Hi, river authorities and hydropower utilities keep asking us for a small unpowered boat that measures river flow. One person on a bridge or bank draws it across on a rope, or holds it at a station, in currents up to 5 m/s. It carries a nine-beam Doppler profiler: water speed down to 40 m, bed depth to 80 m. Each reading needs a satellite position that belongs to the spot being measured, and the data goes to the bank by radio. The position comes from a standard survey antenna: 130 mm across, 380 g, 5/8-11 thread, TNC socket. We expect 200 sets a year.

One person has to carry it, so 13 kg at most, ready to launch. Packed, it has to lie in a van bay of 1450 by 750 mm; the antenna may stand up. It should work in 200 mm of water, and the crew must be able to set the sensor face anywhere from 60 to 130 mm under the surface. It has to hold its heading on the rope and stay afloat if it's swamped. It needs 8 hours on one set of cells that a crew can buy in any village shop, from -5 to 45 °C, and it'll often lie in full sun on a gravel bank.

These people buy by tender. They check every delivered set against the written figures and keep it for ten years, so their own crews must be able to change whatever gets knocked about, with ordinary hand tools. We're a small instrument maker with a machine shop, an assembly room and an electronics bench. Around us are the usual subcontractors for plastics, foam, rubber, castings, sheet metal, textiles, coatings and circuit boards, and the chandlers and catalogues for standard parts.

The designer's answer:

## What the river asks for

Heights are from the profiler's face, with x to starboard and y to the bow. The loads are estimates until a tow test:

- **Tether:** 200 N at 5 m/s, forward and up, possibly all on one eye.
- **Fin:** about 0.014 m² under water. At 5 m/s and 20° of yaw I take 80 N, 360 mm from the pivot: 29 N m.
- **Antenna knocked or grabbed:** 100 N.
- **Carrying:** 11 kg on one handle, 110 N.

## Choosing the layout

| Choice | Taken | Rejected, and why |
|---|---|---|
| Hull | Solid foam, about 45 l at 60 g/l: 2.7 kg | Hollow plastic shell: 1.6 m² at 4 mm is about 6 kg, and one hole fills it |
| Profiler | In a well amidships | Hung in the stern notch: 3.1 kg with its mast, 0.4 m aft, is 12 N m of trim. The battery box gives back only 4 |
| Antenna | On a mast on the profiler's axis | On its own deck post: every position needs a heading correction |
| Directional stability | Two fins that swing out astern | Fixed trailing fins: about 1780 mm long, against 1450. A skeg under the hull carries the board when it is beached |
| Slanted beams | Four at 1 MHz, four at 3 MHz | 3 MHz alone: fresh water takes about 2 dB/m, or 160 dB out and back over 40 m |

The ninth beam looks straight down at 0.5 MHz for depth. The hull is 628 mm wide. Its stern is notched, which leaves two prongs to carry the fin pivots well aft.

## Holding screws in foam

I allow 0.3 MPa on the foam. An M6 thread 20 mm long, straight in foam, would press it with 200 / (6 × 20) = 1.7 MPa. So each screw goes into an aluminium hexagon, held in a hollow ABS block that is let in from below. The flange under a tow eye's block has about 2,440 mm² of bearing: 0.08 MPa in a straight pull, and an estimated 0.13 with the tilt. The shapes also take the tightening torque, so nothing depends on the glue alone.

## Fins that fold and stay put

Each fin lies forward along the hull for transport. It swings 200° up and over to trail 15.5° below the horizontal, with its tip about 85 mm under water.

The arm is 24 by 10 mm aluminium. At the edge of its hub, 27 N m over 390 mm³ gives about 70 MPa. It is screwed into a channel in a 22 mm axle, which turns in an acetal block across the prong. Bending in the journal is 29,000 / 1,010 = 29 MPa, and an estimated 52 at its fillet. A 35 mm tube pins the block and spreads the moment along about 220 mm of foam, at an estimated 0.22 MPa.

Three disc springs squeeze the block between hub and washer with 660 N. At mean radii of 15 and 13 mm and a friction of 0.15 when wet, that is 2.8 N m. The flow lifts the fin with an estimated 1.9. A steel pin in a cut-out of the hub stops both ends of the swing.

The blade is polypropylene on aluminium. Over the 420 mm between its end screws it moves 1.3 mm for 25 °C, so one screw locates it and three stand in slots.

## Setting the sensor's depth

The profiler slides in a sleeve and is held by a slit acetal collar with one M5 screw. At 0.5 N m the screw pulls 0.5 / (0.2 × 0.005) = 500 N. With a friction of 0.13, the grip is 2π × 500 × 0.13 ≈ 410 N, against 30 N of profiler and mast. If the screw is left slack, a lug on the cap lands on the collar with the face 149 mm under water, and a lanyard holds the profiler.

## Nine beams in a 128 mm housing

Each ceramic is half a wave thick: at 4,000 m/s that is 2 mm for 1 MHz, 0.7 for 3 MHz and 4 for 0.5 MHz. The slanted ones look out at 25°. The cups fill the head, with walls of about 2 mm between and outside them.

Each cup is pressed in, sealed by an O-ring on its stem and held by a nut inside. The housing has two seams, each with two O-rings stretched 3.7% and eight radial screws. The screws sit outboard of the rings, so they don't pierce the seal.

## Mast

With 100 N about 340 mm above the mast's lower neck, 34,000 / 229 mm³ = 150 MPa. The aluminium yields near 275. The same knock pulls the worst of the foot's three nylon screws with about 375 N: 375 / 14.2 = 26 MPa, roughly half of what wet nylon bears.

## Power, cables and radio

Sixteen AA cells in two strings of eight give 12 V. At about 4.5 W, 8 hours takes 36 Wh of roughly 39. A converter holds the profiler's rail up as the cells fade, and a cut-off drops the load at 1 V a cell. A membrane vent lets gas out of the cell well.

One wet-mate cable joins the battery box and profiler, with slack for the depth setting. Two thin coaxial leads come down from the satellite antenna and the radio whip. The fittings near the compass are aluminium, brass, bronze or austenitic stainless; the cells' steel cans, about 300 mm away, have to be calibrated out.

## How the main pieces are made at 200 a year

| Piece | Material | Process | What it asks of the shape |
|---|---|---|---|
| Hull | Foam | Moulded in one piece between two mould halves, with side cores | Parting on the widest line, 2.5° on the sides |
| Bottom skin | PP, 0.8 mm | Cut flat, bent hot | Curves one way only |
| Stern caps | EPDM | Moulded | Parting on the end faces |
| Anchor blocks | ABS | Injection moulded, 11 a set | Even walls, draft |
| Fin arms | 6061-T6 | Routed and milled | Flat, one arm for both sides |
| Fin blades | PP, 3 mm | Cut from sheet | Flat, turned over for port |
| Fin axles | 6061-T6 | Turned, milled | Left and right, for the stop |
| Pivot blocks | Acetal | Milled | Bores from two sides |
| Profiler housing, collar | Acetal | Turned, then milled, drilled or slit | Round |
| Transducer cups | 6061-T6 | Turned | One stem for all three sizes |
| Battery box, cover, lid | ASA | Milled | Pockets open from above, below or one end |
| Mast | 6061-T6 | Turned from tube | Same thread at both ends |
| Handles | Webbing | Cut, heat-set | One strip |

Eyes, hooks, O-rings, springs, connectors, antennas and cell holders are bought.

## Building it and mending it

Anchor blocks, foam plugs and sleeve go into the hull from below, then the skin closes it. Deck fittings follow, then pivot blocks, tubes, caps and fins. The profiler is built from its head upward, lowered into the well and clamped. Mast, battery box, cables and bridle come last.

With one screw out, a fin and its axle draw out of the hull. Blades, handles and eyes unscrew. One strap and two thumb screws open the cell well. The skin, caps and pivot blocks are workshop repairs.

## Check against the brief

| Target | Verdict |
|---|---|
| 13 kg | Met on estimate: 10 to 11 kg. To be weighed |
| 1450 × 750 mm packed | Met: 1300 × about 680 over the folded fins and their cords |
| Face 60 to 130 mm under | Met on the estimated 25 mm draft: from flush with the bottom, at 25, to 149 |
| 200 mm of water | Clear of the bed on the same estimate: 149 mm at the deepest setting. With the face 60 mm under, 140 mm of water is left below it; readings there are to be tested |
| 5 m/s, steady heading | To be tested. A single estimated load is borne: 70 MPa against 275 in the arm, 0.22 against 0.3 in the foam. Fatigue at the arm's screw holes and the strength of warm foam have to be worked out. The tow test must also show whether one person can hold 200 N |
| 40 m speed, 80 m depth | To be tested. I expect about 9 dB over noise at 40 m, which is thin; clear water may need stronger pings or longer cells |
| Position over the sensor | On its axis when level; 10° of tilt shifts the antenna 605 × sin 10° = 105 mm, which the tilt sensor must correct. Accuracy isn't shown: the NEO-M8N receiver is good to about 2.5 m. If the buyers need better, it must change |
| Afloat when swamped | Met: about 45 l of foam under 11 kg |
| 8 h on shop-bought cells | Open at 20 °C: 3 Wh to spare is 8%, on two estimates, so the draw and shop-bought cells must be measured; missed near -5 °C, where alkaline cells give less |
| -5 to 45 °C | Blade slots allow for it; the seals are to be tested. For full sun, the heat in the dark foam and the cell well is still to be calculated |
| Crew repairs | Met for fins, deck fittings, mast and cells; missed for the stern caps, bottom skin and pivot blocks. No crew method exists yet for a knocked transducer, whose cup is pressed in; one must be found |
| Radio to the bank, ten years' use | To be tested |
| Every set to the written figures | Not shown: limits and a delivery check must be drawn up from the first sets measured |

The weak spots are mine. Cold running needs a spare set of cells. On a gravel bank the board rests on the sensor's face or the fins' tips, unless the crew first folds the fins and draws the profiler up by more than 50 mm. That stays open: the face needs a guard that lands first, which isn't in the model yet. The tall mast costs stability: I expect about 16 N m of righting moment at 10°, and must still compare it with wind and the tether's side pull. The battery cut-off is still to be tested.

Three changes come next. The model that follows has none of them yet, and all three hold up its release:

1. **Cells for the cold:** the cell well must take more or bigger alkaline cells, so that one set gives the 36 Wh at -5 °C too. A discharge test in the cold has to settle how many; the box grows, and its weight comes out of the 2 kg left under 13.
2. **Repairs by the crew:** the crew must be able to change the stern caps, bottom skin, pivot blocks and transducers with ordinary hand tools. The foam's load at the new fixings has to be worked out again.
3. **A guard for the sensor's face:** it must land first on gravel and leave all nine beams clear.

design.py (build123d, millimetres) builds the pieces and their assembly, and ends with product, the parts list, where each made piece names the folder of its shop programs. Its other words: bodies: what moves as one, the first standing still; joins: how the copies of a body hold; joints: a tree, each at 0 in the pose drawn; after: joints that move first; holds_by: the pair that keeps a setting, or hand, or load; stops: copies that meet at the end of a range; cables: drawn only; order: each copy with the way it comes from, and how far; show: about six seconds of the product at work; stands: false if it is held, hung or bolted down; comes_out: pulls right out; in_place: wound, tied or threaded where it sits; carries: the load of its use; yearly: how many are made in a year; spec: the ratings, loads, sizes and flows of such a product. Part 1 of 3:

FILE: design.py
"""Tethered survey board: foam hull with two swing fins, nine-beam Doppler profiler, antenna mast and battery module."""

import functools
import math

from build123d import *

# x to starboard, y to the bow, z up from the profiler's face.

UP = (Align.CENTER, Align.CENTER, Align.MIN)
DOWN = (Align.CENTER, Align.CENTER, Align.MAX)
CUT_PLAY = 0.4  # on the diameter of a laser-cut edge that fits into or over something

# Hull. The starboard rail from stern to bow: x and y of its widest line; heights of chine, widest line and shoulder; inset and height of the deck's edge
RAIL = [
    (267, -520, 112, 150, 180, 14, 195),
    (272, -451, 108, 145, 173, 16, 187),
    (283, -300, 78, 115, 148, 34, 171),
    (294, -150, 66, 95, 121, 45, 150),
    (304, 0, 66, 88, 108, 50, 137),
    (312, 180, 66, 88, 106, 50, 135),
    (314, 360, 70, 90, 110, 50, 140),
    (305, 520, 94, 110, 127, 46, 156),
    (272, 650, 128, 141, 155, 40, 181),
    (205, 740, 160, 170, 181, 32, 201),
    (110, 783, 180, 189, 198, 22, 213),
    (0, 796, 186, 194, 203, 18, 217),
]
SIDE_DRAFT = 2.5
BILGE = 32  # run and drop of the bevel under the chine
# Deck: y; height of the side rails; x of their inner crease; height on the centre line
DECK = [
    (-540, 195, 224, 116),
    (-451, 187, 222, 118),
    (-300, 171, 212, 121),
    (-150, 150, 198, 127),
    (0, 137, 188, 126),
    (180, 135, 186, 126),
    (360, 140, 188, 132),
    (520, 157, 190, 159),
    (650, 184, 190, 190),
    (830, 222, 190, 227),
]
# Foredeck flutes: y; height of their edges; depth
FLUTES = [(350, 132, 19), (440, 143, 24), (520, 159, 24), (650, 189, 21), (740, 209, 17), (820, 225, 14)]
FLUTE_X, FLUTE_W = 59, 112
NOTCH = [(0, -302), (110, -328), (177, -372), (203, -428)]  # the transom, from the centre line to a prong
NOTCH_DRAFT = 1.5
BOTTOM_Z, BOW_ROCKER_Y, BOW_ROCKER_R, STERN_ROCKER_R = 50, 270, 1200, 1000
NOSE_Y, NOSE_Z, NOSE_R = -455, 145, 44  # the round end of a prong
FLOOR_Z, RECESS_W, RECESS_L, RECESS_Y, RECESS_R, RECESS_DRAFT = 110, 222, 550, 110, 35, 30
SCUPPER_X, SCUPPER_Y, SCUPPER_L, SCUPPER_W = 44, -128, 36, 18
SCUPPER_PLATE = (144, 36, 2)
SKIN_T, SKIN_INSET, SKIN_BOW_INSET = 0.8, 22, 31  # the skin ends short of the bevel, which is widest at the bow
CAP_X, CAP_W, CAP_T, CAP_FROM, CAP_CORNER = 236, 65, 5, 103, 18

# Deck fittings of the starboard side: x, y and the height of the seat
TOW_EYE, TOW_EYE_TURN = (152, 606, 180), 55
HANDLE_ENDS = [(205, 10, 137), (217, 210, 137)]
MID_EYE_OFF, MID_EYE_TURN = 60, 30  # from the handle's aft end, and how far inboard of straight ahead
HANDLE_W, HANDLE_T, HANDLE_FOOT, HANDLE_R, HANDLE_BEND, HANDLE_FLAT = 20, 3, 10, 25, 28, 5
EYE_RING, EYE_WIRE, EYE_Z, EYE_COLLAR, EYE_THREAD = 22, 6, 15, 15, 20
ROSE_D, ROSE_H, ROSE_TOP, DECK_HOLE, WASHER_T = 36, 8, 20, 6.6, 1.6
# Each anchor's hexagon sits in a socket of a hollow, flanged block that is let into the foam from below. Their shapes take pull, side load and torque, with no help from the glue:
# against the 0.3 MPa that it bears, the foam gets 0.13 from the tether's 200 N on one eye, 0.15 from a handle that carries the board, and 0.17 or less from 5 N m on a screw
ANCHOR_D, ANCHOR_HEX, ANCHOR_HEX_L, ANCHOR_TAP, SOCKET_TURN = 14, 17, 20, 22, 30
DECK_BLOCK = dict(top=(94, 54, 5), high=52, flange=8, sockets=3)  # under eyes and handles; a mid eye shares one with its handle's aft end
FLOOR_BLOCK = dict(top=(66, 32, 4), high=40, flange=3, sockets=1)  # under the tray and the scupper plate
BLOCK_COVER, BLOCK_WALL, BLOCK_PLATE, BLOCK_RIB, BLOCK_FILLET, BLOCK_DRAFT, CORE_DRAFT = 15, 2, 2.5, 1.8, 0.8, 1.5, 0.6
HOOK_L, HOOK_WIRE, HOOK_SMALL, HOOK_BIG = 50, 5, 6.5, 10  # DIN 5299 C
BRIDLE_TOP, SWIVEL_EYE, SWIVEL_WIRE, SWIVEL_REACH = (0, 566, 528), 15, 3, 13  # the fitting where the legs meet

# Fins: z runs outward along the pivot from the hull's flank, x along the arm
PIVOT, FIN_SPLAY, FIN_DROOP, FIN_SWING = (271, -455, 145), 4, 4.5, 200
ARM_L, ARM_W, ARM_T, ARM_EDGE, ARM_HOLE = 540, 24, 10, 2, 8.4  # 29 N m from the side, at 5 m/s and 20 degrees of yaw, gives 70 MPa where the arm leaves its hub
ARM_POCKETS, ARM_POCKET = (260, 400), (120, 14, 7)  # under the blade, where the moment is under 9 N m
BLADE_T = 3
BLADE = [(520, 5), (470, 19), (360, 32), (180, 35), (60, 32), (14, 23), (-13, -3), (16, -35), (80, -55), (200, -65), (360, -53), (470, -26), (520, -5)]
BLADE_SCREWS, BLADE_TAP = (50, 190, 330, 470), 6
# The first screw locates the blade. At the others it slides in slots, under washers, as it grows in the sun and shrinks in frost
BLADE_HOLE, BLADE_SLOT, BLADE_SLOT_BACK, BLADE_WASHER = 3.4, 4.5, 1, (7, 0.5, 3.2)
LASHING_HOLES, LASHING_D, CORD_AT, CORD_HOLE = [(260, 22), (400, 20)], 6, 480, 8
# The arm is screwed tight into a channel of its axle's hub, and the axle turns in an acetal block across the prong. Those 29 N m give 3 MPa in the bore,
# and 29 MPa in the journal, 52 at its fillet. With the dome's screw out, fin and axle draw out of the hull
HUB_D, HUB_T, HUB_CHEEK, HUB_PLAY, HUB_TAP = 48, 12, 3, 0.2, 16
JOURNAL_D, JOURNAL_PLAY, JOURNAL_FILLET, AXLE_TAP = 22, 0.1, 2, 16
BEARING_W, BEARING_REACH, BEARING_OUT, BEARING_IN, BEARING_GRIP, SPRING_HOLE = 45, 54, 4, 63, 0.3, 33  # the block's height, its length between centres, its two faces, and its press in the foam at the mouth
# Under the dome, disc springs squeeze the block between the hub and a keyed washer with 660 N: 3.7 N m of friction, 2.8 when wet, holds the fin against its weight (1.0) and a flow of 5 m/s (1.9)
DISCS, DISC_D, DISC_BORE, DISC_T, DISC_FREE, DISC_FITTED, DISC_GUIDE = 3, 25, 12.2, 0.9, 1.6, 1.2, 12
FRICTION_D, FRICTION_T, GUIDE_FLATS, KEY_PLAY = 30, 3, 9.5, 0.2
# A pin of the block stands in a cut-out of the hub's rim. 35 N at the tip, about what tips the beached board, is 19 N m: 860 N on the pin, 24 MPa in its seat
STOP_R, STOP_W, PIN_D, PIN_L, PIN_SEAT, PIN_PRESS = 22, 10, 8, 28, 22, 0.07
# A 1 3/8 inch tube runs from the block along the prong into the hull, and pins the block in. The fin's 29 N m press the foam with 0.22 MPa along the tube and at the block
PRONG_D, PRONG_WALL, PRONG_SEAT, PRONG_HOLE, PRONG_START, PRONG_FORE, PRONG_Z, PRONG_DROOP = 34.93, 0.9, 35, 35, 13, 300, -36, 4
BUNG_L = 15  # foam bungs keep the water out of the tube, and fill its hole behind the block
DOME_D, DOME_H, DOME_TOP = 38, 8, 14

# Well, collar and band
SLEEVE_BORE, SLEEVE_D, SLEEVE_NECK, SLEEVE_FLANGE, SLEEVE_FLANGE_T = 129, 142, 135, 170, 4
COLLAR_Z = 136
COLLAR_D, COLLAR_BORE, COLLAR_H, COLLAR_SLIT, COLLAR_TURN = 156, 128.4, 19, 6, -15  # the slit lets it close on cans of 127 to 128.3
SKIRT_D, SKIRT_BORE, SKIRT_H = 150, 135.1, 14
NECK_BEAD, NECK_BEAD_H = 0.7, 4  # the skirt snaps over this bead of the sleeve, and the band locks it there
RELIEF_W, RELIEF_ARC, RELIEF_SAW, RELIEF_R = 1.5, 200, 50, 91  # a saw cut frees the jaws from the skirt, so that each grips by itself
CLAMP_R, CLAMP_SEAT, CLAMP_BORE, CLAMP_HOLE, CLAMP_SCREW_L = 70.5, 14, 12.4, 5.5, 30  # 0.5 N m on the screw holds about 400 N, against 30 N of profiler and mast
# The insert goes in from behind the far jaw, so that the screw pulls its flange onto that jaw. Flange and washer press the acetal with 7 MPa, and with 40 if a key is leant on with 3 N m
CLAMP_INSERT_D, CLAMP_INSERT_L, CLAMP_FLANGE_T, CLAMP_WASHER_D, CLAMP_WASHER_T = 7, 8, 2, 12, 1.5
BAND_W, BAND_T, BAND_TURN = 12, 0.8, -95  # 300 N in the band holds the skirt on the sleeve with about 370 N

# Profiler: its connector faces its own +x
CAN_D, CAN_H, CAN_BORE, CAN_TURN = 128.3, 259.3, 116, 225
BEAM, CONE_H, HEAD_FLOOR = 25, 20, 32
INDEX_W, INDEX_DEPTH, INDEX_DOT, INDEX_DOT_Z = 1.5, 0.5, 5, 23.5  # the groove that marks the first beam, and its round head
SEAMS, SEAM_SCREWS, SEAM_SCREW_Z, SEAM_SINK, SEAM_TAP = (32, 157), 8, 7, 7.6, 8
SPIGOT_D, SPIGOT_H, SPIGOT_BORE = CAN_BORE - 0.1, 27, 92
ORING_BORE, ORING_CORD, GROOVE_ROOT, GROOVE_W, GROOVES = 108, 2.5, 112, 3.4, (13, 19.4)  # stretched 3.7% and squeezed 18%, inboard of the screws
MOUTH_BORE, MOUTH_H, POST_TAP = 117.4, 10, 7.2  # the mouth is wider than the O-rings, so that its screw holes pass without cutting them
TUBE_ROOF, CAP_ROOF, CAP_WELL_D, CAP_WELL_Z = 149, 227, 44, 253
CAP_EDGE = 9
PORT_Z, PORT_SEAT, PORT_W = 246.5, 46, 27  # 19 of the plug's locking sleeve stand out of the recess
LUG_D, LUG_L, LUG_SEAT, LUG_Z, LUG_TURN, LUG_TAP = 20, 14, 62.5, 240, -135, 18  # it lands on the collar when the clamp is slack, and takes the lanyard
LUG_WAIST, LUG_GROOVE = 14, (6, 10)
# Transducers: diameters of cup, face, bore and ceramic; thickness of ceramic (half a wave), jacket and window (near an odd quarter wave); depth of the pocket's wider mouth
LARGE = dict(cup=40, face=38, bore=36, disc=30, thick=2, jacket=2, window=0.5, mouth=2)  # 1 MHz
SMALL = dict(cup=24, face=22, bore=21, disc=15, thick=0.7, jacket=0.5, window=0.5, mouth=1)  # 3 MHz
CENTRE = dict(cup=39, face=35, bore=34, disc=28, thick=4, jacket=4, window=1, mouth=0.5)  # 0.5 MHz
LARGE_R, SMALL_R, BUTTON_R = 44, 50.5, 29.5
# Each cup is cast full of urethane: over the window, round the stack, through the backings' slit and down the stem round the leads
POTTING_FACE, POTTING_WALL, CUP_FLOOR, BACKING_T, BACKING_SLIT, BOND = 2.5, 1, 2, 1.5, 2.5, 0.1
# A cup slides in on its rear half and is pressed home on its knurled front. Its stem seals in a bore of its own, which the knurl never touches
PRESS, PILOT_PLAY, MOUTH_CHAMFER, KNURL_L, KNURL_DEPTH = 0.08, 0.2, 0.3, 4, 0.3
STEM_BORE, STEM_PLAY, STEM_L, STEM_LEAD, STEM_LEAD_ANGLE, LEAD_HOLE = 12, 0.1, 7, 1.5, 30, 6.5  # the lead holes pass the leads' plugs
CUP_RING, RING_STRETCH, GLAND_AT, GLAND_W, GLAND_DEPTH = 1.5, 0.2, 3, 2, 1.15  # squeezed 23% in a closed groove
# The stem ends in a thread, M9 x 0.75. A brass nut inside the head draws the cup onto its pocket's floor with 170 N, and holds it there when heat has eased the knurl's fit
TAIL_D, TAIL_PITCH, TAIL_L, TAIL_THREAD, TAIL_HOLE, CUP_NUT, CUP_NUT_AT, CUP_NUT_ROOM = 9, 0.75, 6.5, 4.5, 9.2, (11, 2), 3, 16
BUTTON_D, BUTTON_H, BUTTON_MOUTH, BUTTON_STEM, BEAD_D, BEAD_L, BEAD_Z = 11, 6, 0.5, 8, 2.4, 4, 2
BUTTON_PINS, BUTTON_PIN_D = 7, 1.5  # pitch and diameter of the two holes in its face
BOARD_D, BOARD_HOLE, BOARD_T, POST_R, POST_TURNS, SHORT_POST, LONG_POST = 110, 20, 1.6, 51, (90, 210, 330), 8, 25
LEAD_R, LEAD_TURNS = 39, (45, 135, 225, 315, 0, 90, 180, 270, 202.5, 22.5)  # sockets of the nine transducers and the thermistor
LINK_R, SOCKET_H, PIGTAIL_H, PIGTAIL_TURN = 46, 8, 6.3, 270
# Ribbons: lower board, upper board and the angle of their sockets
LINKS = dict(slow_beams=(0, 1, 67.5), fast_beams=(0, 1, 247.5), pings=(0, 2, 112.5), echoes=(1, 2, 292.5), serial=(2, 3, 157.5))
SACHET, SACHET_AT = (38, 22, 8), (36, 40)  # desiccant

# Mast
FOOT_D, FOOT_T, FOOT_BOSS, FOOT_H, FOOT_PILOT, FOOT_PILOT_H, FOOT_SCREW_R, FOOT_TAP = 92, 14, 50, 34, 30, 1.5, 38, 13
FOOT_TURNS = (60, 180, 300)
MAST_D, MAST_BORE, MAST_L, MAST_THREAD, MAST_PITCH, MAST_STUD, MAST_RELIEF = 18, 8, 240, 16, 1.5, 35, (13.8, 3)  # 100 N at the antenna gives 150 MPa in the neck
CONE_L, CONE_FOOT, CONE_TOP, CONE_TAP = 72, 24, 38, 38
CONE_OUTLINE = [(CONE_FOOT / 2 - 1, 0), (CONE_FOOT / 2, 1), (CONE_FOOT / 2, 14), (CONE_TOP / 2, CONE_L - 12)]
STUD_D, STUD_PITCH, STUD_L, STUD_RELIEF = 15.875, 25.4 / 11, 18, (12.6, 4)  # 5/8-11 UNC
ANTENNA_D, ANTENNA_BASE_H, ANTENNA_H, TNC_R, TNC_TURN = 130, 22, 68, 29, 45
BRACKET_Z, BRACKET_T, BRACKET_D, BRACKET_W, BRACKET_LUG, BRACKET_JAWS, BRACKET_SLIT, WHIP_X = 430, 10, 30, 16, 16, 21, 3.5, -42
WET_D, WET_PITCH = 11.11, 25.4 / 20  # 7/16-20 UNF of a micro wet-mate bulkhead
SMA_D, SMA_PITCH = 6.35, 25.4 / 36  # 1/4-36 UNS
# A feed-through's hexagon lies in a pocket of its shape, so that no plug can turn it; a nut on a toothed washer draws it onto its seal
SMA_HEX, SMA_HEX_T, SMA_BARREL, SMA_MATE, SMA_HOLE, SMA_CORNER, SMA_NUT, SMA_WASHER = 11, 2, 20, 6, 6.5, 1, (7.9, 1.8), (10.2, 0.5, 6.4)
WET_HEX, WET_SLEEVE, WET_PLUG_L, COAX_PLUG_L, INNER_PLUG_L, TNC_PLUG_L = 8, 28, 48, 22, 12, 32

# Module: its origin is the middle of its underside
MODULE_Y, CASE_W, CASE_L, CASE_R, CASE_EDGE, BAY_TOP, WELL_TOP = 263, 116, 196, 12, 3, 46, 63
LID_L, LID_T, COVER_T, LID_EDGE = 97, 12, 8, 6
HALF_Y = (CASE_L - LID_L) / 2
BAY, BAY_FLOOR, WELL, WELL_FLOOR = (90, 72, 12), 11, (66, 80, 10), 3  # width, length, corner radius
# Closed-cell sponge, glued in a groove. Seal and pad load the lid with 80 N; it bows 0.07, or 0.2 after creep, which leaves 27% of squeeze
SEAL_LAND, SEAL_GROOVE, SEAL_DEPTH, SEAL_W, SEAL_T = 1.5, 4, 2, 3.4, 3
COVER_SCREWS = [(x, y) for x in (-48, 48) for y in (-38.5, 38.5)]
LID_SCREWS = [(-46, 28), (46, -28)]
COVER_TAP, INSERT_D, INSERT_L = 9, 5, 8
THUMB_HEAD, THUMB_L, THUMB_THREAD, THUMB_SHANK, LID_TAP = 12, 20, 7.5, 2.8, 4  # the thumb screws are captive behind a short thread in the lid
PORTS_Z, WET_PORTS, COAX_PORTS = 32, (-36, 36), (-11, 11)  # the coaxial ports come out on the flat of the bay's wall, with room for nut, plug and spanner
VENT_Y, VENT_Z, VENT_D, VENT_PITCH, VENT_L, VENT_HEX = 24, 46, 12, 1.5, 10, 17  # a membrane vent in the port wall lets the cells' gas out of the well; its 0.7 N m shear the wall's thread with 2 MPa
CASE_POCKET, CASE_POCKET_X = (78, 15, 35), 45.5  # lighten the well's thick walls from below
PASSAGE_Z, PASSAGE_D, PASSAGE_SLOPE, PASSAGE_POTTING = 37, 8, 12, (2, 20)  # the battery leads go through with their plugs on, and are then potted
SWITCH_AT, SWITCH_D, LAMPS, PIPE_D = (26, -4), 16, [(-8, -12), (2, -12)], 3  # from the cover's middle
MAIN_BOARD, MAIN_POSTS = (86, 68, 10), [(x, y) for x in (-36, 36) for y in (-27, 27)]
MAIN_LINKS, MAIN_LEADS = [(-17.5, -19), (17.5, -19)], [(-5, 22), (5, 22), (16, 28), (26, 28)]  # sockets: two ports; two batteries, switch, its lamp
RADIO_AT, RADIO, RECEIVER_AT, RECEIVER = (29, 2), (16, 16, 3), (-32, -4), (12.2, 16, 2.4)
RF_SOCKETS, RF_SOCKET = [(-38, -16.5), (36.5, -11)], (3, 3, 2.5)  # U.FL, of the receiver and of the radio
HOLDER, HOLDER_Y, CELL_D, CELL_L, CELL_PITCH = (31, 63, 58), 4, 14.3, 50.3, 15.4  # the holders stand forward, to leave room for a finger and their leads
HOLDER_SEAT, HOLDER_SEAT_H = (64, 70, 8), 6  # the well's floor is sunk to locate them by their corners
PAD = (40, 10, 3)
TRAY_T, TRAY_LIP, TRAY_EAR, TRAY_SCREWS = 2, 14, 24, [(x, y) for x in (-72, 72) for y in (-68, 78)]
STRAP_W, STRAP_T, STRAP_YS = 22, 1.5, (-14, 49)

ARM_Z = HUB_T + BLADE_T
ARM_FACE = ARM_Z + ARM_T
HUB_TOP = ARM_Z + HUB_CHEEK
JOURNAL_END = 1 - BEARING_IN
DISC_Z = BEARING_IN + FRICTION_T
AXLE_L = DISC_Z + DISCS * DISC_FITTED
ANCHOR_NECK = BLOCK_COVER + BLOCK_PLATE
MODULE_Z = FLOOR_Z + TRAY_T
MAST_Z = CAN_H + FOOT_H
ANTENNA_Z = MAST_Z + MAST_L + CONE_L
BOARD_ZS = [SEAMS[0] + SPIGOT_H + SHORT_POST + k * (LONG_POST + BOARD_T) for k in range(3)] + [SEAMS[1] + SPIGOT_H + SHORT_POST]
MAIN_Z = BAY_FLOOR + SHORT_POST
SIDES = (1, -1)


def tan(degrees):
    return math.tan(math.radians(degrees))


def polar(radius, degrees, *z):
    return (radius * math.cos(math.radians(degrees)), radius * math.sin(math.radians(degrees)), *z)


MID_EYE = tuple(Vector(HANDLE_ENDS[0]) + Vector(polar(MID_EYE_OFF, 90 + MID_EYE_TURN)))
ANCHORS = [(s * x, y, z) for x, y, z in (TOW_EYE, MID_EYE, *HANDLE_ENDS) for s in SIDES] + [(x, MODULE_Y + y, FLOOR_Z) for x, y in TRAY_SCREWS] + [(0, SCUPPER_Y, FLOOR_Z)]
ANCHOR_TURNS = [0, 0] + 2 * [90 + s * MID_EYE_TURN for s in SIDES] + 6 * [0] + [90]
ANCHOR_PLACES = [Pos(at) * Rot(0, 0, turn) for at, turn in zip(ANCHORS, ANCHOR_TURNS)]
DECK_BLOCKS = [place * Pos(x, 0, -BLOCK_COVER) for places, x in ((ANCHOR_PLACES[:2], 0), (ANCHOR_PLACES[4:6], MID_EYE_OFF / 2), (ANCHOR_PLACES[6:8], 0)) for place in places]
FLOOR_BLOCKS = [place * Pos(0, 0, -BLOCK_COVER) for place in ANCHOR_PLACES[8:]]

# The stern rocker runs from the flat of the bottom into the prongs' round ends.
STERN_ROCKER = math.degrees(math.acos((STERN_ROCKER_R + BOTTOM_Z - NOSE_Z) / (STERN_ROCKER_R - NOSE_R)))
STERN_ROCKER_Y = NOSE_Y + polar(STERN_ROCKER_R - NOSE_R, STERN_ROCKER)[1]
BOW_ROCKER = 28


def rail_ring(places):
    """A closed line round the hull; places gives its inset from the widest line and its height at each row of RAIL."""
    plan = [Vector(x, y) for x, y, *_ in RAIL] + [Vector(-RAIL[-2][0], RAIL[-2][1])]
    half = []
    for k, (inset, z) in enumerate(places):
        along = (plan[k + 1] - plan[max(k - 1, 0)]).normalized()
        half.append(plan[k] + Vector(-along.Y, along.X) * inset + Vector(0, 0, z))
    run = [0]
    for a, b in zip(plan, plan[1:-1]):
        run.append(run[-1] + (b - a).length)
    points = half + [Vector(-p.X, p.Y, p.Z) for p in half[-2::-1]]
    curve = Edge.make_spline(points, parameters=run + [2 * run[-1] - s for s in run[-2::-1]])
    return Wire([curve, Edge.make_line(points[-1], points[0])])


def rocker(below=0):
    """Points (y, z) of the bottom's side view: stern end, middle and start of the stern arc; start, middle and end of the bow arc."""
    arcs = ((STERN_ROCKER_Y, STERN_ROCKER_R, (-STERN_ROCKER, -STERN_ROCKER / 2, 0)), (BOW_ROCKER_Y, BOW_ROCKER_R, (0, BOW_ROCKER / 2, BOW_ROCKER)))
    return [Vector(y, BOTTOM_Z + r) + Vector(polar(r + below, a - 90)) for y, r, angles in arcs for a in angles]


@functools.cache
def hull_blank():
    """Bottom, bilge, sides and deck chamfer, before the deck and the transom are cut."""
    lean = tan(SIDE_DRAFT)
    rows = [
        [(BILGE, 0), (BILGE, chine - BILGE), ((belt - chine) * lean, chine), (0, belt), ((shoulder - belt) * lean, shoulder), (1.8 * inset, shoulder + 1.8 * (edge - shoulder)), (1.8 * inset, 260)]
        for _, _, chine, belt, shoulder, inset, edge in RAIL
    ]
    keel = rocker()
    with BuildPart() as blank:
        add(Solid.make_loft([rail_ring(ring) for ring in zip(*rows)], ruled=True))
        with BuildSketch(Plane.YZ):
            with BuildLine():
                ThreePointArc(*keel[:3])
                Line(*keel[2:4])
                ThreePointArc(*keel[3:])
                Polyline(keel[5], (keel[5].X, 250), (NOSE_Y + 50, 250), (NOSE_Y, NOSE_Z + NOSE_R))
                ThreePointArc((NOSE_Y, NOSE_Z + NOSE_R), (NOSE_Y - NOSE_R, NOSE_Z), keel[0])
            make_face()
        extrude(amount=400, both=True, mode=Mode.INTERSECT)
    return blank.part


def notch_outline(z, wider):
    half = [Vector(x + wider * x / NOTCH[-1][0], y + wider * (1 - (x / NOTCH[-1][0]) ** 2), z) for x, y in NOTCH]
    points = [Vector(-p.X, p.Y, z) for p in half[:0:-1]] + half
    corners = [points[-1], Vector(points[-1].X, -600, z), Vector(points[0].X, -600, z), points[0]]
    curve = Edge.make_spline(points, parameters=list(range(len(points))))
    return Wire([curve, *(Edge.make_line(a, b) for a, b in zip(corners, corners[1:]))])


def trough(curve, left, right):
    """A section that is open to the sky: a curve through three points, led out to a point on each side."""
    corners = [curve[-1], right, (right[0], right[1], 320), (left[0], left[1], 320), left, curve[0]]
    return Wire([Edge.make_spline([Vector(p) for p in curve], parameters=[0, 1, 2]), *(Edge.make_line(a, b) for a, b in zip(corners, corners[1:]))])


@functools.cache
def hull_hollows():
    """What is taken from the blank from above: the room over the deck, the stern notch, the instrument recess and two flutes."""
    deck = Solid.make_loft([trough([(-x, y, rail), (0, y, middle), (x, y, rail)], (-400, y, rail), (400, y, rail)) for y, rail, x, middle in DECK])
    notch = Solid.make_loft([notch_outline(z, (z - NOSE_Z) * tan(NOTCH_DRAFT)) for z in (40, 310)], ruled=True)
    flare = 50 * tan(RECESS_DRAFT)
    with BuildPart() as recess:
        for z, more in ((FLOOR_Z, 0), (FLOOR_Z + 50, flare)):
            with BuildSketch(Plane((0, RECESS_Y, z))):
                RectangleRounded(RECESS_W + 2 * more, RECESS_L + 2 * more, RECESS_R + more)
        loft(ruled=True)
    half = FLUTE_W / 2
    flutes = [
        Solid.make_loft([trough([(x - half, y, z + 3), (x, y, z - deep), (x + half, y, z + 3)], (x - half - 2, y, z + 20), (x + half + 2, y, z + 20)) for y, z, deep in FLUTES])
        for x in (-FLUTE_X, FLUTE_X)
    ]
    return [deck, notch, recess.part, *flutes]


def turned(*outline):
    """A solid of revolution about z, from its half section (r, z)."""
    with BuildPart() as solid:
        with BuildSketch(Plane.XZ):
            Polygon(*outline, align=None)
        revolve(axis=Axis.Z)
    return solid.part


def drilled(d, depth):
    """A blind hole from z = 0 downward, with the drill's point."""
    return turned((0, 1), (d / 2, 1), (d / 2, -depth), (0, -depth - d / 2 * tan(31)))


def tapped(d, pitch, depth):
    """A blind tapped hole from z = 0 downward, drilled two pitches deeper."""
    core = (d - pitch) / 2
    return turned((0, 1), (d / 2, 1), (d / 2, -depth), (core, -depth), (core, -depth - 2 * pitch), (0, -depth - 2 * pitch - core * tan(31)))


def hexagon(flats, turn=0):
    with BuildSketch(mode=Mode.PRIVATE) as outline:
        RegularPolygon(flats / 2, 6, major_radius=False, rotation=turn)
    return outline.sketch


def pivot(side):
    """The frame of a fin: on the hull's flank, z outward, x along the stowed arm."""
    x, y, z = PIVOT
    return Plane((side * x, y, z), x_dir=(side * tan(FIN_SPLAY), 1, 0), z_dir=(side, -tan(FIN_SPLAY), 0)).location * Rot(0, 0, -side * FIN_DROOP)


def inboard(side):
    """A fin's frame, with z inward."""
    return pivot(side) * Rot(180, 0, 0)


def bearing(side):
    """The frame of a pivot block: z outward, x along the prong's tube."""
    return pivot(side) * Rot(0, 0, -side * PRONG_DROOP)


def prong(side):
    """Where the line of the prong's tube crosses the axle, z along it toward the bow."""
    return bearing(side) * Pos(0, 0, PRONG_Z) * Rot(0, 90, 0)


def nose(side):
    """A frame just aft of a prong's round end, on the line of its tube, z aft."""
    return prong(side) * Pos(0, 0, -NOSE_R - 4) * Rot(180, 0, 0)


def radial(turn, radius, z):
    """A frame on a cylinder about z, its own z outward."""
    return Rot(0, 0, turn) * Pos(radius, 0, z) * Rot(0, 90, 0)


def on_face(radius, turn):
    """A frame on the transducer head's face, its z into the head."""
    return Rot(0, 0, turn) * Pos(radius, 0, CONE_H - (CAN_D / 2 - radius) * tan(BEAM)) * Rot(0, -BEAM, 0) if radius else Location()


def cup_depth(size):
    return POTTING_FACE + size["window"] + size["thick"] + 2 * BACKING_T + CUP_FLOOR


def nut_z(size):
    return cup_depth(size) + STEM_L + CUP_NUT_AT


def layer_z(size, layer):
    """From a transducer's face to its window (layer -1), its ceramic (0) and its two backings."""
    return POTTING_FACE + sum((size["window"], size["thick"], BACKING_T)[: layer + 1])


def jacket_z(size):
    """The jacket lies round the ceramic, on the front backing."""
    return layer_z(size, 1) - size["jacket"]


# Hull and deck fittings


def deck_pads():
    """Level seats for the eyes and handles: the pads, and the room above them."""
    seats = list(zip(ANCHORS, [ROSE_D / 2 + 1] * 2 + [11] * 2 + [15] * 4))
    pads = [Pos(at) * turned((0, 1), (r + 2, 1), (r + 14, -14), (0, -14)) for at, r in seats]
    return pads, [Pos(at) * turned((0, 0), (r + 4, 0), (r + 19, 15), (0, 15)) for at, r in seats]


def scuppers():
    """Two drains from the recess through the bottom, drafted for the upper mould."""
    drains = []
    for side in SIDES:
        with BuildPart() as drain:
            for z, more in ((BOTTOM_Z - 5, -2), (FLOOR_Z + 5, 0.5)):
                with BuildSketch(Plane((side * SCUPPER_X, SCUPPER_Y, z))):
                    RectangleRounded(SCUPPER_L + more, SCUPPER_W + more, 6)
            loft(ruled=True)
        drains.append(drain.part)
    return drains


def block_rim(size):
    """How far a block's flange stands out from its top."""
    return round(size["high"] * tan(BLOCK_DRAFT)) + size["flange"]


def block_body(size, play=0, below=0):
    """The outside of a block, from its roof at z = 0 down to its flange."""
    with BuildPart() as body:
        extrude(around(*size["top"], play), amount=-size["high"], taper=-BLOCK_DRAFT)
        with BuildSketch(Plane.XY.offset(BLOCK_PLATE - size["high"])):
            add(around(*size["top"], block_rim(size) + play))
        extrude(amount=-BLOCK_PLATE - below, taper=-CORE_DRAFT)
        fillet(body.faces().filter_by(Plane.XY).sort_by(Axis.Z)[1].inner_wires()[0].edges(), BLOCK_FILLET)
    return body.part


def anchor_holes():
    """The anchors' way from their blocks up to the deck, drafted for the lower mould."""
    hole = turned((0, 2), (ANCHOR_D / 2 + 0.02, 2), (ANCHOR_D / 2 + 0.25, -ANCHOR_NECK), (0, -ANCHOR_NECK))
    return [Pos(at) * hole for at in ANCHORS]


def pivot_pockets(out=2 * BEARING_OUT):
    """The pockets that grip the pivot blocks, and the springs' holes behind them, drafted for the mould's side cores."""
    flare = 2 * tan(CORE_DRAFT)
    with BuildPart() as pocket:
        with BuildSketch(Plane.XY.offset(-BEARING_IN)):
            with Locations((BEARING_REACH / 2, 0)):
                SlotCenterToCenter(BEARING_REACH, BEARING_W - BEARING_GRIP - BEARING_IN * flare)
        extrude(amount=BEARING_IN + out, taper=-CORE_DRAFT)
        Cone(SPRING_HOLE / 2, (SPRING_HOLE + (AXLE_L + 5) * flare) / 2, AXLE_L + 5, align=DOWN)
    return [bearing(side) * pocket.part for side in SIDES]


def hull_cores():
    """The well and the blocks' pockets, drafted for the lower mould."""
    pockets = [place * block_body(size, BOND, 30) for size, places in ((DECK_BLOCK, DECK_BLOCKS), (FLOOR_BLOCK, FLOOR_BLOCKS)) for place in places]
    step = BOTTOM_Z + SLEEVE_FLANGE_T
    well = turned((0, FLOOR_Z + 2), (SLEEVE_D / 2 + 0.02, FLOOR_Z + 2), (SLEEVE_D / 2 + 0.7, step), (SLEEVE_FLANGE / 2 + 0.3, step), (SLEEVE_FLANGE / 2 + 0.6, step - 8), (0, step - 8))
    return [well, *pockets]


def strap_ways():
    """Channels under the tray, for the module's straps."""
    return [Pos(0, MODULE_Y + y, FLOOR_Z - 2.5) * Solid.make_box(CASE_W + 24, STRAP_W + 4, 5, Plane((-CASE_W / 2 - 12, -STRAP_W / 2 - 2, 0))) for y in STRAP_YS]


def make_hull():
    pads, rooms = deck_pads()
    with BuildPart() as hull:
        add(hull_blank())
        for hollow in hull_hollows():
            add(hollow, mode=Mode.SUBTRACT)
        add(pads)
        for cuts in (rooms[:4], rooms[4:], hull_cores(), anchor_holes(), scuppers() + strap_ways() + pivot_pockets()):
            add(cuts, mode=Mode.SUBTRACT)
        with Locations(*map(nose, SIDES)):
            add(drilled(PRONG_HOLE, NOSE_R + 4 + PRONG_FORE), mode=Mode.SUBTRACT)
    return hull.part


def skin_plan():
    """The bottom skin seen from above."""
    with BuildSketch() as plan:
        add(Face(rail_ring([(SKIN_INSET, 0)] * (len(RAIL) - 2) + [(SKIN_BOW_INSET, 0)] * 2)))
        add(Face(notch_outline(0, 2)), mode=Mode.SUBTRACT)
        with Locations((0, rocker()[0].X + 2)):
            Rectangle(800, 200, align=(Align.CENTER, Align.MAX), mode=Mode.SUBTRACT)
        Circle(SLEEVE_BORE / 2 + 1, mode=Mode.SUBTRACT)
        with Locations(*[(side * SCUPPER_X, SCUPPER_Y) for side in SIDES]):
            RectangleRounded(SCUPPER_L, SCUPPER_W, 6, mode=Mode.SUBTRACT)
    return plan.sketch


def make_bottom_skin():
    inner, outer = rocker(), rocker(SKIN_T)
    with BuildPart() as skin:
        with BuildSketch(Plane.YZ):
            with BuildLine():
                for keel in (inner, outer):
                    ThreePointArc(*keel[:3])
                    Line(*keel[2:4])
                    ThreePointArc(*keel[3:])
                Line(inner[0], outer[0])
                Line(inner[5], outer[5])
            make_face()
        extrude(amount=400, both=True)
        extrude(skin_plan(), amount=250, dir=(0, 0, 1), mode=Mode.INTERSECT)
    return skin.part


def make_stern_cap():
    with BuildPart() as cap:
        with BuildSketch(Plane.XY.rotated((CAP_FROM, 0, 0))) as section:
            with Locations((0, NOSE_R + CAP_T / 2)):
                Rectangle(CAP_W, CAP_T)
            fillet(section.vertices().group_by(Axis.Y)[-1], CAP_T - 1.5)
        revolve(axis=Axis.X, revolution_arc=270 - STERN_ROCKER - CAP_FROM)
        with BuildSketch(Plane.XZ):
            RectangleRounded(CAP_W + 1, 2 * (NOSE_R + CAP_T), CAP_CORNER)
        extrude(amount=60, mode=Mode.INTERSECT)
    return cap.part


def anchor_outline():
    neck, corner = ANCHOR_D / 2, ANCHOR_HEX / 2 + 1.5
    return [(neck - 0.5, 0), (neck, -0.5), (neck, -ANCHOR_NECK), (corner - 1, -ANCHOR_NECK), (corner, -ANCHOR_NECK - 1)]


def make_deck_anchor():
    outline, length = anchor_outline(), ANCHOR_NECK + ANCHOR_HEX_L
    with BuildPart() as anchor:
        extrude(hexagon(ANCHOR_HEX), amount=-length)
        add(turned((0, 0), *outline, (outline[-1][0], -length), (0, -length)), mode=Mode.INTERSECT)
        add(tapped(6, 1, ANCHOR_TAP), mode=Mode.SUBTRACT)
    return anchor.part


def anchor_block(size):
    """A box that is open below; ribs tie the anchors' sockets to its walls."""
    length, width, _ = size["top"]
    ceiling, sockets = Plane.XY.offset(-BLOCK_PLATE), [(k - (size["sockets"] - 1) / 2) * MID_EYE_OFF / 2 for k in range(size["sockets"])]
    with BuildPart() as block:
        add(block_body(size))
        with BuildSketch(ceiling):
            add(around(*size["top"], -BLOCK_WALL))
        extrude(amount=-size["high"], taper=-BLOCK_DRAFT, mode=Mode.SUBTRACT)
        for x, rib in ((0, (length - BLOCK_WALL, BLOCK_RIB)), *((x, (BLOCK_RIB, width - BLOCK_WALL)) for x in sockets)):
            with BuildSketch(ceiling), Locations((x, 0)):
                Rectangle(*rib)
            extrude(amount=-ANCHOR_HEX_L, taper=CORE_DRAFT)
        for x in sockets:
            for flats, taper, mode in ((ANCHOR_HEX + 2 * BLOCK_PLATE, CORE_DRAFT, Mode.ADD), (ANCHOR_HEX + BOND, -CORE_DRAFT, Mode.SUBTRACT)):
                with BuildSketch(ceiling), Locations((x, 0)):
                    add(hexagon(flats, SOCKET_TURN))
                extrude(amount=-ANCHOR_HEX_L, taper=taper, mode=mode)
        with Locations(*[(x, 0) for x in sockets]):
            Hole(ANCHOR_D / 2 + BOND)
        cells = block.faces().filter_by(Plane.XY).group_by(Axis.Z)[-2]
        fillet([edge for cell in cells if not cell.inner_wires() for edge in cell.edges()], BLOCK_FILLET)
    return block.part


def make_deck_block():
    return anchor_block(DECK_BLOCK)


def make_floor_block():
    return anchor_block(FLOOR_BLOCK)


# Foam plugs fill the pockets between the deck blocks and the skin; those at the bow are cut to the rocker's slope
PLUG = [size + k * block_rim(DECK_BLOCK) for size, k in zip(DECK_BLOCK["top"], (2, 2, 1))]
PLUG_T = HANDLE_ENDS[0][2] - BLOCK_COVER - DECK_BLOCK["high"] - BOTTOM_Z
BOW_PLUG_SLOPE = math.degrees(math.asin((TOW_EYE[1] - BOW_ROCKER_Y) / BOW_ROCKER_R))
BOW_PLUG_T = round(TOW_EYE[2] - BLOCK_COVER - DECK_BLOCK["high"] - BOTTOM_Z - BOW_ROCKER_R + polar(BOW_ROCKER_R, BOW_PLUG_SLOPE)[0]) - 0.6


def make_block_plug():
    with BuildPart() as plug:
        extrude(around(*PLUG), amount=-PLUG_T)
    return plug.part


def make_bow_plug():
    with BuildPart() as plug:
        extrude(around(*PLUG), amount=-2 * BOW_PLUG_T)
        split(bisect_by=Plane(Pos(0, 0, -BOW_PLUG_T) * Rot(BOW_PLUG_SLOPE, 0, 0)))
    return plug.part


def domed_washer(d, height, top):
    with BuildPart() as washer:
        with BuildSketch(Plane.XZ):
            with BuildLine():
                Polyline((top / 2, height), (3.2, height), (3.2, 0), (d / 2, 0), (d / 2, 2))
                TangentArc((top / 2, height), (d / 2, 2), tangent=(1, 0))
            make_face()
        revolve(axis=Axis.Z)
    return washer.part


def make_eye_rose():
    return domed_washer(ROSE_D, ROSE_H, ROSE_TOP)


def make_pivot_dome():
    return domed_washer(DOME_D, DOME_H, DOME_TOP)


HANDLE_SPAN = round(math.dist(*HANDLE_ENDS), 2)
HANDLE_ARCH = (HANDLE_SPAN / 2 - HANDLE_FOOT - polar(HANDLE_FLAT, HANDLE_BEND)[0]) / math.sin(math.radians(HANDLE_BEND)) - HANDLE_R - HANDLE_T


def make_handle():
    end, root = HANDLE_SPAN / 2 + HANDLE_W / 2 + 1, HANDLE_SPAN / 2 - HANDLE_FOOT
    with BuildPart() as handle:
        with BuildSketch(Plane.XZ):
            with BuildLine():
                for z in (0, HANDLE_T):
                    run = Line((-end, z), (-root, z))
                    for radius, angle in ((HANDLE_R + HANDLE_T - z, HANDLE_BEND), (HANDLE_ARCH + z, -2 * HANDLE_BEND)):
                        bend = JernArc(run @ 1, run % 1, radius, angle)
                        run = Line(bend @ 1, bend @ 1 + (bend % 1) * HANDLE_FLAT)
                    Line(JernArc(run @ 1, run % 1, HANDLE_R + HANDLE_T - z, HANDLE_BEND) @ 1, (end, z))
                for x in (-end, end):
                    Line((x, 0), (x, HANDLE_T))
            make_face()
        extrude(amount=HANDLE_W, both=True)
        with BuildSketch(Plane.XY.offset(-1)):
            SlotCenterToCenter(HANDLE_SPAN, HANDLE_W)
            with GridLocations(HANDLE_SPAN, 0, 2, 1):
                Circle(DECK_HOLE / 2, mode=Mode.SUBTRACT)
        extrude(amount=50, mode=Mode.INTERSECT)
    return handle.part


def make_scupper_plate():
    with BuildPart() as plate:
        with BuildSketch():
            RectangleRounded(*SCUPPER_PLATE[:2], 10)
            Circle(DECK_HOLE / 2, mode=Mode.SUBTRACT)
            with GridLocations(2 * SCUPPER_X, 0, 2, 1):
                RectangleRounded(SCUPPER_L, SCUPPER_W, 6, mode=Mode.SUBTRACT)
        extrude(amount=SCUPPER_PLATE[2])
    return plate.part


# Fins

STOP_SHORT = math.degrees((STOP_W - PIN_D) / 2 / STOP_R)  # the pin is narrower than its cut-out
STOP_FROM, STOP_ARC = STOP_SHORT - PRONG_DROOP - FIN_SWING, FIN_SWING - 2 * STOP_SHORT


def arc_slot(radius, width, start, sweep_by):
    with BuildSketch(mode=Mode.PRIVATE) as slot:
        with BuildLine(mode=Mode.PRIVATE):
            track = CenterArc((0, 0), radius, start, sweep_by)
        SlotArc(track, width)
    return slot.sketch


def axle_outline():
    """From the inboard tip over the springs' guide and the journal to the hub's rim."""
    guide, journal = DISC_GUIDE / 2, (JOURNAL_D - JOURNAL_PLAY) / 2
    return [(guide - 0.5, -AXLE_L), (guide, 0.5 - AXLE_L), (guide, JOURNAL_END), (journal - 0.5, JOURNAL_END), (journal, JOURNAL_END + 0.5), (journal, BEARING_OUT), (HUB_D / 2, BEARING_OUT)]


def make_fin_axle():
    outline = axle_outline()
    with BuildPart() as axle:
        with BuildSketch(Plane.XZ) as section:
            Polygon((0, -AXLE_L), *outline, (HUB_D / 2, HUB_TOP), (0, HUB_TOP), align=None)
            fillet(section.vertices().sort_by_distance((*outline[-2], 0))[0], JOURNAL_FILLET)
        revolve(axis=Axis.Z)
        with Locations((0, 0, ARM_Z)):  # the arm's channel and screw
            Box(2 * HUB_D, ARM_W + HUB_PLAY, HUB_CHEEK, align=UP, mode=Mode.SUBTRACT)
            add(tapped(8, 1.25, HUB_TAP), mode=Mode.SUBTRACT)
        with BuildSketch(Plane.XY.offset(BEARING_OUT)):  # the ends of this cut-out stop the fin, stowed and trailing
            add(arc_slot(STOP_R, STOP_W, STOP_FROM, STOP_ARC))
        extrude(amount=HUB_TOP, dir=(0, 0, 1), mode=Mode.SUBTRACT)
        with Locations((0, 0, JOURNAL_END)), GridLocations(0, GUIDE_FLATS + 4, 1, 2):  # flats that turn the friction washer
            Box(DISC_GUIDE, 4, AXLE_L, align=DOWN, mode=Mode.SUBTRACT)
        with Locations(Pos(0, 0, -AXLE_L) * Rot(180, 0, 0)):
            add(tapped(6, 1, AXLE_TAP), mode=Mode.SUBTRACT)
    return axle.part


def make_port_fin_axle():
    with BuildPart() as axle:
        add(make_fin_axle())
        mirror(about=Plane.XZ, mode=Mode.REPLACE)
    return axle.part


def make_pivot_block():
    with BuildPart() as block:
        with BuildSketch(Plane.XY.offset(-BEARING_IN)):
            with Locations((BEARING_REACH / 2, 0)):
                SlotCenterToCenter(BEARING_REACH, BEARING_W)
            Circle(JOURNAL_D / 2, mode=Mode.SUBTRACT)
        extrude(amount=BEARING_IN + BEARING_OUT)
        chamfer(block.faces().sort_by(Axis.Z)[-1].inner_wires()[0].edges(), JOURNAL_FILLET)
        chamfer(block.faces().sort_by(Axis.Z)[0].outer_wire().edges(), 1)
        with Locations(Pos(0, 0, PRONG_Z) * Rot(0, 90, 0)):
            Hole(PRONG_SEAT / 2)
        with Locations((STOP_R, 0, BEARING_OUT)):
            Cylinder((PIN_D - PIN_PRESS) / 2, BEARING_OUT - PRONG_Z, align=DOWN, mode=Mode.SUBTRACT)
    return block.part


def make_friction_washer():
    with BuildPart() as washer:
        Cylinder(FRICTION_D / 2, FRICTION_T, align=UP)
        with BuildSketch():
            Circle((DISC_GUIDE + CUT_PLAY) / 2)
            Rectangle(FRICTION_D, GUIDE_FLATS + KEY_PLAY, mode=Mode.INTERSECT)
        extrude(amount=FRICTION_T, mode=Mode.SUBTRACT)
    return washer.part


def make_prong_tube():
    return disc(PRONG_D, PRONG_FORE - PRONG_START, PRONG_D - 2 * PRONG_WALL)


def make_tube_bung():
    return disc(round(PRONG_D - 2 * PRONG_WALL - BOND, 1), BUNG_L)


def make_nose_bung():
    return disc(PRONG_HOLE - BOND, BUNG_L)


def make_fin_arm():
    with BuildPart() as arm:
        with BuildSketch():
            with Locations((ARM_L / 2, 0)):
                SlotCenterToCenter(ARM_L, ARM_W)
        extrude(amount=ARM_T)
        fillet(arm.edges().group_by(Axis.Z)[-1], ARM_EDGE)
        Hole(ARM_HOLE / 2)
        with Locations((CORD_AT, 0)):
            Hole(CORD_HOLE / 2)
        with Locations(*[Pos(x, 0, 0) * Rot(180, 0, 0) for x in BLADE_SCREWS]):
            add(tapped(3, 0.5, BLADE_TAP), mode=Mode.SUBTRACT)
        with BuildSketch(), Locations(*[(x, 0) for x in ARM_POCKETS]):
            SlotOverall(*ARM_POCKET[:2])
        extrude(amount=ARM_POCKET[2], mode=Mode.SUBTRACT)
    return arm.part


def make_fin_blade():
    with BuildPart() as blade:
        with BuildSketch() as flat:
            with BuildLine():
                edge = Spline(*BLADE)
                TangentArc(BLADE[-1], BLADE[0], tangent=edge % 1)
            make_face()
            Circle(HUB_D / 2 + CUT_PLAY, mode=Mode.SUBTRACT)
            fillet([v for v in flat.vertices() if v.X < HUB_D / 2], BLADE_T)
            for places, d in (([(BLADE_SCREWS[0], 0)], BLADE_HOLE), (LASHING_HOLES, LASHING_D), ([(CORD_AT, 0)], CORD_HOLE)):
                with Locations(*places):
                    Circle(d / 2, mode=Mode.SUBTRACT)
            with Locations(*[(x - BLADE_SLOT_BACK, 0) for x in BLADE_SCREWS[1:]]):
                SlotCenterToCenter(BLADE_SLOT, BLADE_HOLE, mode=Mode.SUBTRACT)
        extrude(amount=BLADE_T, dir=(0, 0, 1))
    return blade.part


# Profiler mount


def sleeve_outline():
    top, bore = COLLAR_Z - BOTTOM_Z, SLEEVE_BORE / 2
    step = top - SKIRT_H - 0.5
    flange, body, neck = SLEEVE_FLANGE / 2, SLEEVE_D / 2, SLEEVE_NECK / 2
    bead = [(neck, top - NECK_BEAD_H), (neck + NECK_BEAD, top - NECK_BEAD_H), (neck + NECK_BEAD, top - NECK_BEAD_H / 2), (neck - 0.5, top)]
    return [(bore, 0), (flange, 0), (flange, SLEEVE_FLANGE_T), (body, SLEEVE_FLANGE_T), (body, step - 1), (body - 1, step), (neck, step), *bead, (bore + 0.5, top), (bore, top - 0.5)]


def make_well_sleeve():
    return turned(*sleeve_outline())

def collar_outline():
    bore, rim = COLLAR_BORE / 2, COLLAR_D / 2
    seat, groove, ledge = SKIRT_BORE / 2, SKIRT_BORE / 2 + NECK_BEAD, -NECK_BEAD_H - 0.2
    skirt = [(groove, 0), (groove, ledge), (seat, ledge), (seat, 0.5 - SKIRT_H), (seat + 0.5, -SKIRT_H), (SKIRT_D / 2, -SKIRT_H), (SKIRT_D / 2, 0)]
    return [(bore, 0), *skirt, (rim - 1, 0), (rim, 1), (rim, COLLAR_H - 2), (rim - 2, COLLAR_H), (bore + 1, COLLAR_H), (bore, COLLAR_H - 1)]


def make_collar():
    with BuildPart() as collar:
        add(turned(*collar_outline()))
        with Locations((CLAMP_R, 0, 0)):
            Box(30, COLLAR_SLIT, 60, mode=Mode.SUBTRACT)
        extrude(arc_slot(RELIEF_R, RELIEF_SAW, -RELIEF_ARC / 2, RELIEF_ARC), amount=RELIEF_W, dir=(0, 0, -1), mode=Mode.SUBTRACT)
        with Locations(Pos(CLAMP_R, -CLAMP_SEAT, COLLAR_H / 2) * Rot(-90, 0, 0)):  # the clamp screw's clearance hole, and the insert's hole in the far jaw
            Cylinder(CLAMP_HOLE / 2, 2 * CLAMP_SEAT, align=UP, mode=Mode.SUBTRACT)
            Cylinder(CLAMP_INSERT_D / 2, CLAMP_SEAT, align=UP, mode=Mode.SUBTRACT)
        for side in SIDES:  # the notches for the screw's head and the insert's flange
            with BuildSketch(Plane.XZ.offset(side * CLAMP_SEAT)):
                with Locations((CLAMP_R + 10, COLLAR_H / 2)):
                    SlotCenterToCenter(20, CLAMP_BORE)
            extrude(amount=side * 40, mode=Mode.SUBTRACT)
    return collar.part


def clamp_insert_outline():
    """From the tip of its knurled body to its flange, which bears at z = 0."""
    body, flange = (CLAMP_INSERT_D + PRESS) / 2, CLAMP_WASHER_D / 2
    return [(body - 0.4, CLAMP_INSERT_L), (body, CLAMP_INSERT_L - 1), (body, 0), (flange, 0), (flange, -CLAMP_FLANGE_T)]


def make_clamp_insert():
    return turned((2.5, CLAMP_INSERT_L), *clamp_insert_outline(), (2.5, -CLAMP_FLANGE_T))


# Profiler


def spigot(seam):
    """The half section from a seam up over the O-ring grooves to the top of the spigot's bore."""
    r, foot = SPIGOT_D / 2, (MOUTH_BORE - 0.1) / 2
    grooves = [p for z in GROOVES for p in ((r, z), (GROOVE_ROOT / 2, z), (GROOVE_ROOT / 2, z + GROOVE_W), (r, z + GROOVE_W))]
    return [(x, seam + z) for x, z in ((CAN_D / 2, -0.4), (CAN_D / 2 - 0.4, 0), (foot, 0), (foot, MOUTH_H), (r, MOUTH_H), *grooves, (r, SPIGOT_H - 1), (r - 1, SPIGOT_H), (SPIGOT_BORE / 2, SPIGOT_H))]


def mouth(seam):
    """The half section of the end that slides over a spigot, with its lead-in for the O-rings."""
    return [(CAN_BORE / 2, seam + MOUTH_H + 2.5), (MOUTH_BORE / 2, seam + MOUTH_H + 0.5), (MOUTH_BORE / 2, seam + 0.5), (MOUTH_BORE / 2 + 0.5, seam), (CAN_D / 2 - 0.4, seam), (CAN_D / 2, seam + 0.4)]


def seam_places(seam, radius):
    return [radial(360 * k / SEAM_SCREWS, radius, seam + SEAM_SCREW_Z) for k in range(SEAM_SCREWS)]


def spigot_places(seam):
    """The tapped holes of a spigot with their depths: for the seam's screws, and for the boards' standoffs."""
    return [(place, SEAM_TAP) for place in seam_places(seam, MOUTH_BORE / 2)] + [(Pos(polar(POST_R, a, seam + SPIGOT_H)), POST_TAP) for a in POST_TURNS]


def spigot_holes(seam):
    return [place * tapped(3, 0.5, depth) for place, depth in spigot_places(seam)]


def mouth_holes(seam):
    hole = turned((0, 1), (SEAM_SINK / 2 + 1, 1), (1.7, 1.7 - SEAM_SINK / 2), (1.7, -8), (0, -8))
    return [place * hole for place in seam_places(seam, CAN_D / 2)]


LARGE_PLACES = [on_face(LARGE_R, a) for a in LEAD_TURNS[:4]]
SMALL_PLACES = [on_face(SMALL_R, a) for a in LEAD_TURNS[4:8]]
CUPS = [(place, size) for places, size in ((LARGE_PLACES, LARGE), (SMALL_PLACES, SMALL), ([Location()], CENTRE)) for place in places]


def seat(size):
    """Diameter, depth, mouth and stem bore of a cup's pocket."""
    return size["cup"], cup_depth(size), size["mouth"], STEM_BORE


BUTTON_SEAT = (BUTTON_D, BUTTON_H, BUTTON_MOUTH, BUTTON_STEM)


def head_pocket(d, depth, mouth, stem):
    """The mouth lies below the cone all round, so that its chamfer meets the cup squarely."""
    wide, floor = d / 2 + MOUTH_CHAMFER, depth + STEM_L + 0.5
    lead_in = [(stem / 2 + STEM_LEAD * tan(STEM_LEAD_ANGLE), depth), (stem / 2, depth + STEM_LEAD)]
    return turned((0, -3), (wide, -3), (wide, mouth), (d / 2, mouth + MOUTH_CHAMFER), (d / 2, depth), *lead_in, (stem / 2, floor), (LEAD_HOLE / 2, floor), (LEAD_HOLE / 2, 35), (0, 35))


def make_transducer_head():
    with BuildPart() as head:
        add(turned((0, 0), (CAN_D / 2 - CONE_H / tan(BEAM), 0), (CAN_D / 2, CONE_H), *spigot(SEAMS[0]), (SPIGOT_BORE / 2, HEAD_FLOOR), (0, HEAD_FLOOR)))
        for places, sizes in ((LARGE_PLACES, seat(LARGE)), (SMALL_PLACES, seat(SMALL)), ([Location()], seat(CENTRE)), ([on_face(BUTTON_R, 0)], BUTTON_SEAT)):
            with Locations(*places):
                add(head_pocket(*sizes), mode=Mode.SUBTRACT)
        with Locations(*[place * Pos(0, 0, nut_z(size)) for place, size in CUPS]):  # the stems' holes, and the seats of their nuts
            Cylinder(TAIL_HOLE / 2, CUP_NUT_AT, align=DOWN, mode=Mode.SUBTRACT)
            Cylinder(CUP_NUT_ROOM / 2, SPIGOT_H, align=UP, mode=Mode.SUBTRACT)
        with Locations(radial(0, CAN_D / 2 - INDEX_DEPTH, INDEX_DOT_Z)):
            Cylinder(INDEX_DOT / 2, 2 * INDEX_DEPTH, align=UP, mode=Mode.SUBTRACT)
        with Locations((CAN_D / 2, 0, SEAMS[0])):
            Box(2 * INDEX_DEPTH, INDEX_W, SEAMS[0], align=DOWN, mode=Mode.SUBTRACT)
        add(spigot_holes(SEAMS[0]), mode=Mode.SUBTRACT)
    return head.part


def make_housing_tube():
    with BuildPart() as tube:
        add(turned(*mouth(SEAMS[0]), *spigot(SEAMS[1]), (SPIGOT_BORE / 2, TUBE_ROOF), (CAN_BORE / 2, TUBE_ROOF)))
        add(mouth_holes(SEAMS[0]) + spigot_holes(SEAMS[1]), mode=Mode.SUBTRACT)
    return tube.part


def make_connector_cap():
    with BuildPart() as cap:
        add(turned(*mouth(SEAMS[1]), (CAN_D / 2, CAN_H), (0, CAN_H), (0, CAP_WELL_Z), (CAP_WELL_D / 2, CAP_WELL_Z), (CAP_WELL_D / 2, CAP_ROOF), (CAN_BORE / 2, CAP_ROOF)))
        fillet(cap.edges().group_by(Axis.Z)[-1], CAP_EDGE)
        with BuildSketch(Plane.YZ.offset(PORT_SEAT)):  # the connector's recess
            with Locations((0, PORT_Z + 10)):
                SlotCenterToCenter(20, PORT_W, rotation=90)
        extrude(amount=40, mode=Mode.SUBTRACT)
        with Locations(radial(0, PORT_SEAT, PORT_Z)):
            Cylinder(WET_D / 2, PORT_SEAT - CAP_WELL_D / 2 + 2, align=DOWN, mode=Mode.SUBTRACT)
        with Locations(radial(LUG_TURN, LUG_SEAT, LUG_Z)):
            Cylinder(LUG_D / 2 + 0.1, LUG_L, align=UP, mode=Mode.SUBTRACT)
            add(tapped(6, 1, LUG_TAP), mode=Mode.SUBTRACT)
        with Locations((0, 0, CAN_H)):
            Cylinder(FOOT_PILOT / 2, FOOT_PILOT_H + 0.3, align=DOWN, mode=Mode.SUBTRACT)
            with Locations(*[polar(FOOT_SCREW_R, a) for a in FOOT_TURNS]):
                add(tapped(5, 0.8, FOOT_TAP), mode=Mode.SUBTRACT)
        add(mouth_holes(SEAMS[1]), mode=Mode.SUBTRACT)
    return cap.part


def make_stop_lug():
    rim, (start, end) = LUG_D / 2, LUG_GROOVE
    groove = [(rim, start), (LUG_WAIST / 2, start), (LUG_WAIST / 2, end), (rim, end)]
    return turned((DECK_HOLE / 2, 0), (rim, 0), *groove, (rim, LUG_L - 1), (rim - 1, LUG_L), (DECK_HOLE / 2, LUG_L))


def pressed_rim(d, depth, mouth, stem):
    """The outside of what is pressed into the head, from its face: the knurled band and the pilot; the O-ring's groove; the stem's end."""
    band, pilot, r, root = (d + PRESS) / 2, (d - PILOT_PLAY) / 2, (stem - STEM_PLAY) / 2, stem / 2 - GLAND_DEPTH
    knurled, gland, end = mouth + KNURL_L, depth + GLAND_AT, depth + STEM_L
    body = [(band, 0), (band, knurled), (pilot, knurled + 0.5), (pilot, depth - 0.5), (pilot - 0.5, depth), (r, depth)]
    return body, [(r, gland), (root, gland), (root, gland + GLAND_W), (r, gland + GLAND_W)], [(r, end - 0.5), (r - 0.5, end)]


def ring_bore(stem):
    return round(stem - 2 * GLAND_DEPTH - RING_STRETCH, 1)


def make_cup_ring(stem):
    return make_ring(ring_bore(stem) + CUP_RING, CUP_RING)


def cup_inside(size):
    face, bore, depth = size["face"] / 2, size["bore"] / 2, cup_depth(size)
    return [(face, 0), (bore, face - bore), (bore, depth - CUP_FLOOR), (LEAD_HOLE / 2, depth - CUP_FLOOR), (LEAD_HOLE / 2, depth + STEM_L + TAIL_L)]


def cup_tail(size):
    start = cup_depth(size) + STEM_L
    return [(TAIL_D / 2, start), (TAIL_D / 2, start + TAIL_L - 0.5), (TAIL_D / 2 - 0.5, start + TAIL_L)]


def make_cup(size):
    body, groove, end = pressed_rim(*seat(size))
    return turned(*cup_inside(size)[::-1], *body, *groove, *end, *cup_tail(size))


def disc(d, thick, hole=0):
    with BuildPart() as solid:
        Cylinder(d / 2, thick, align=UP)
        if hole:
            Hole(hole / 2)
    return solid.part


def make_window(size):
    return disc(size["disc"], size["window"])


def make_jacket(size):
    return disc(size["bore"] - 2 * POTTING_WALL, size["jacket"], size["disc"] + CUT_PLAY)


def make_backing(size):
    """The leads slip into its slit from the side."""
    with BuildPart() as backing:
        with BuildSketch():
            Circle(size["bore"] / 2 - POTTING_WALL)
            with Locations((size["bore"] / 2, 0)):
                SlotCenterToCenter(size["bore"], BACKING_SLIT, mode=Mode.SUBTRACT)
        extrude(amount=BACKING_T)
    return backing.part


def make_ceramic(size):
    return disc(size["disc"], size["thick"])


def make_potting(size):
    inside, stack = cup_inside(size), ((make_backing, 2), (make_backing, 1), (make_ceramic, 0), (make_window, -1))
    with BuildPart() as potting:
        add(turned((0, 0), *inside, (0, inside[-1][1])))
        for make, z in (*((make, layer_z(size, layer)) for make, layer in stack), (make_jacket, jacket_z(size))):
            with Locations((0, 0, z)):
                add(make(size), mode=Mode.SUBTRACT)
    return potting.part
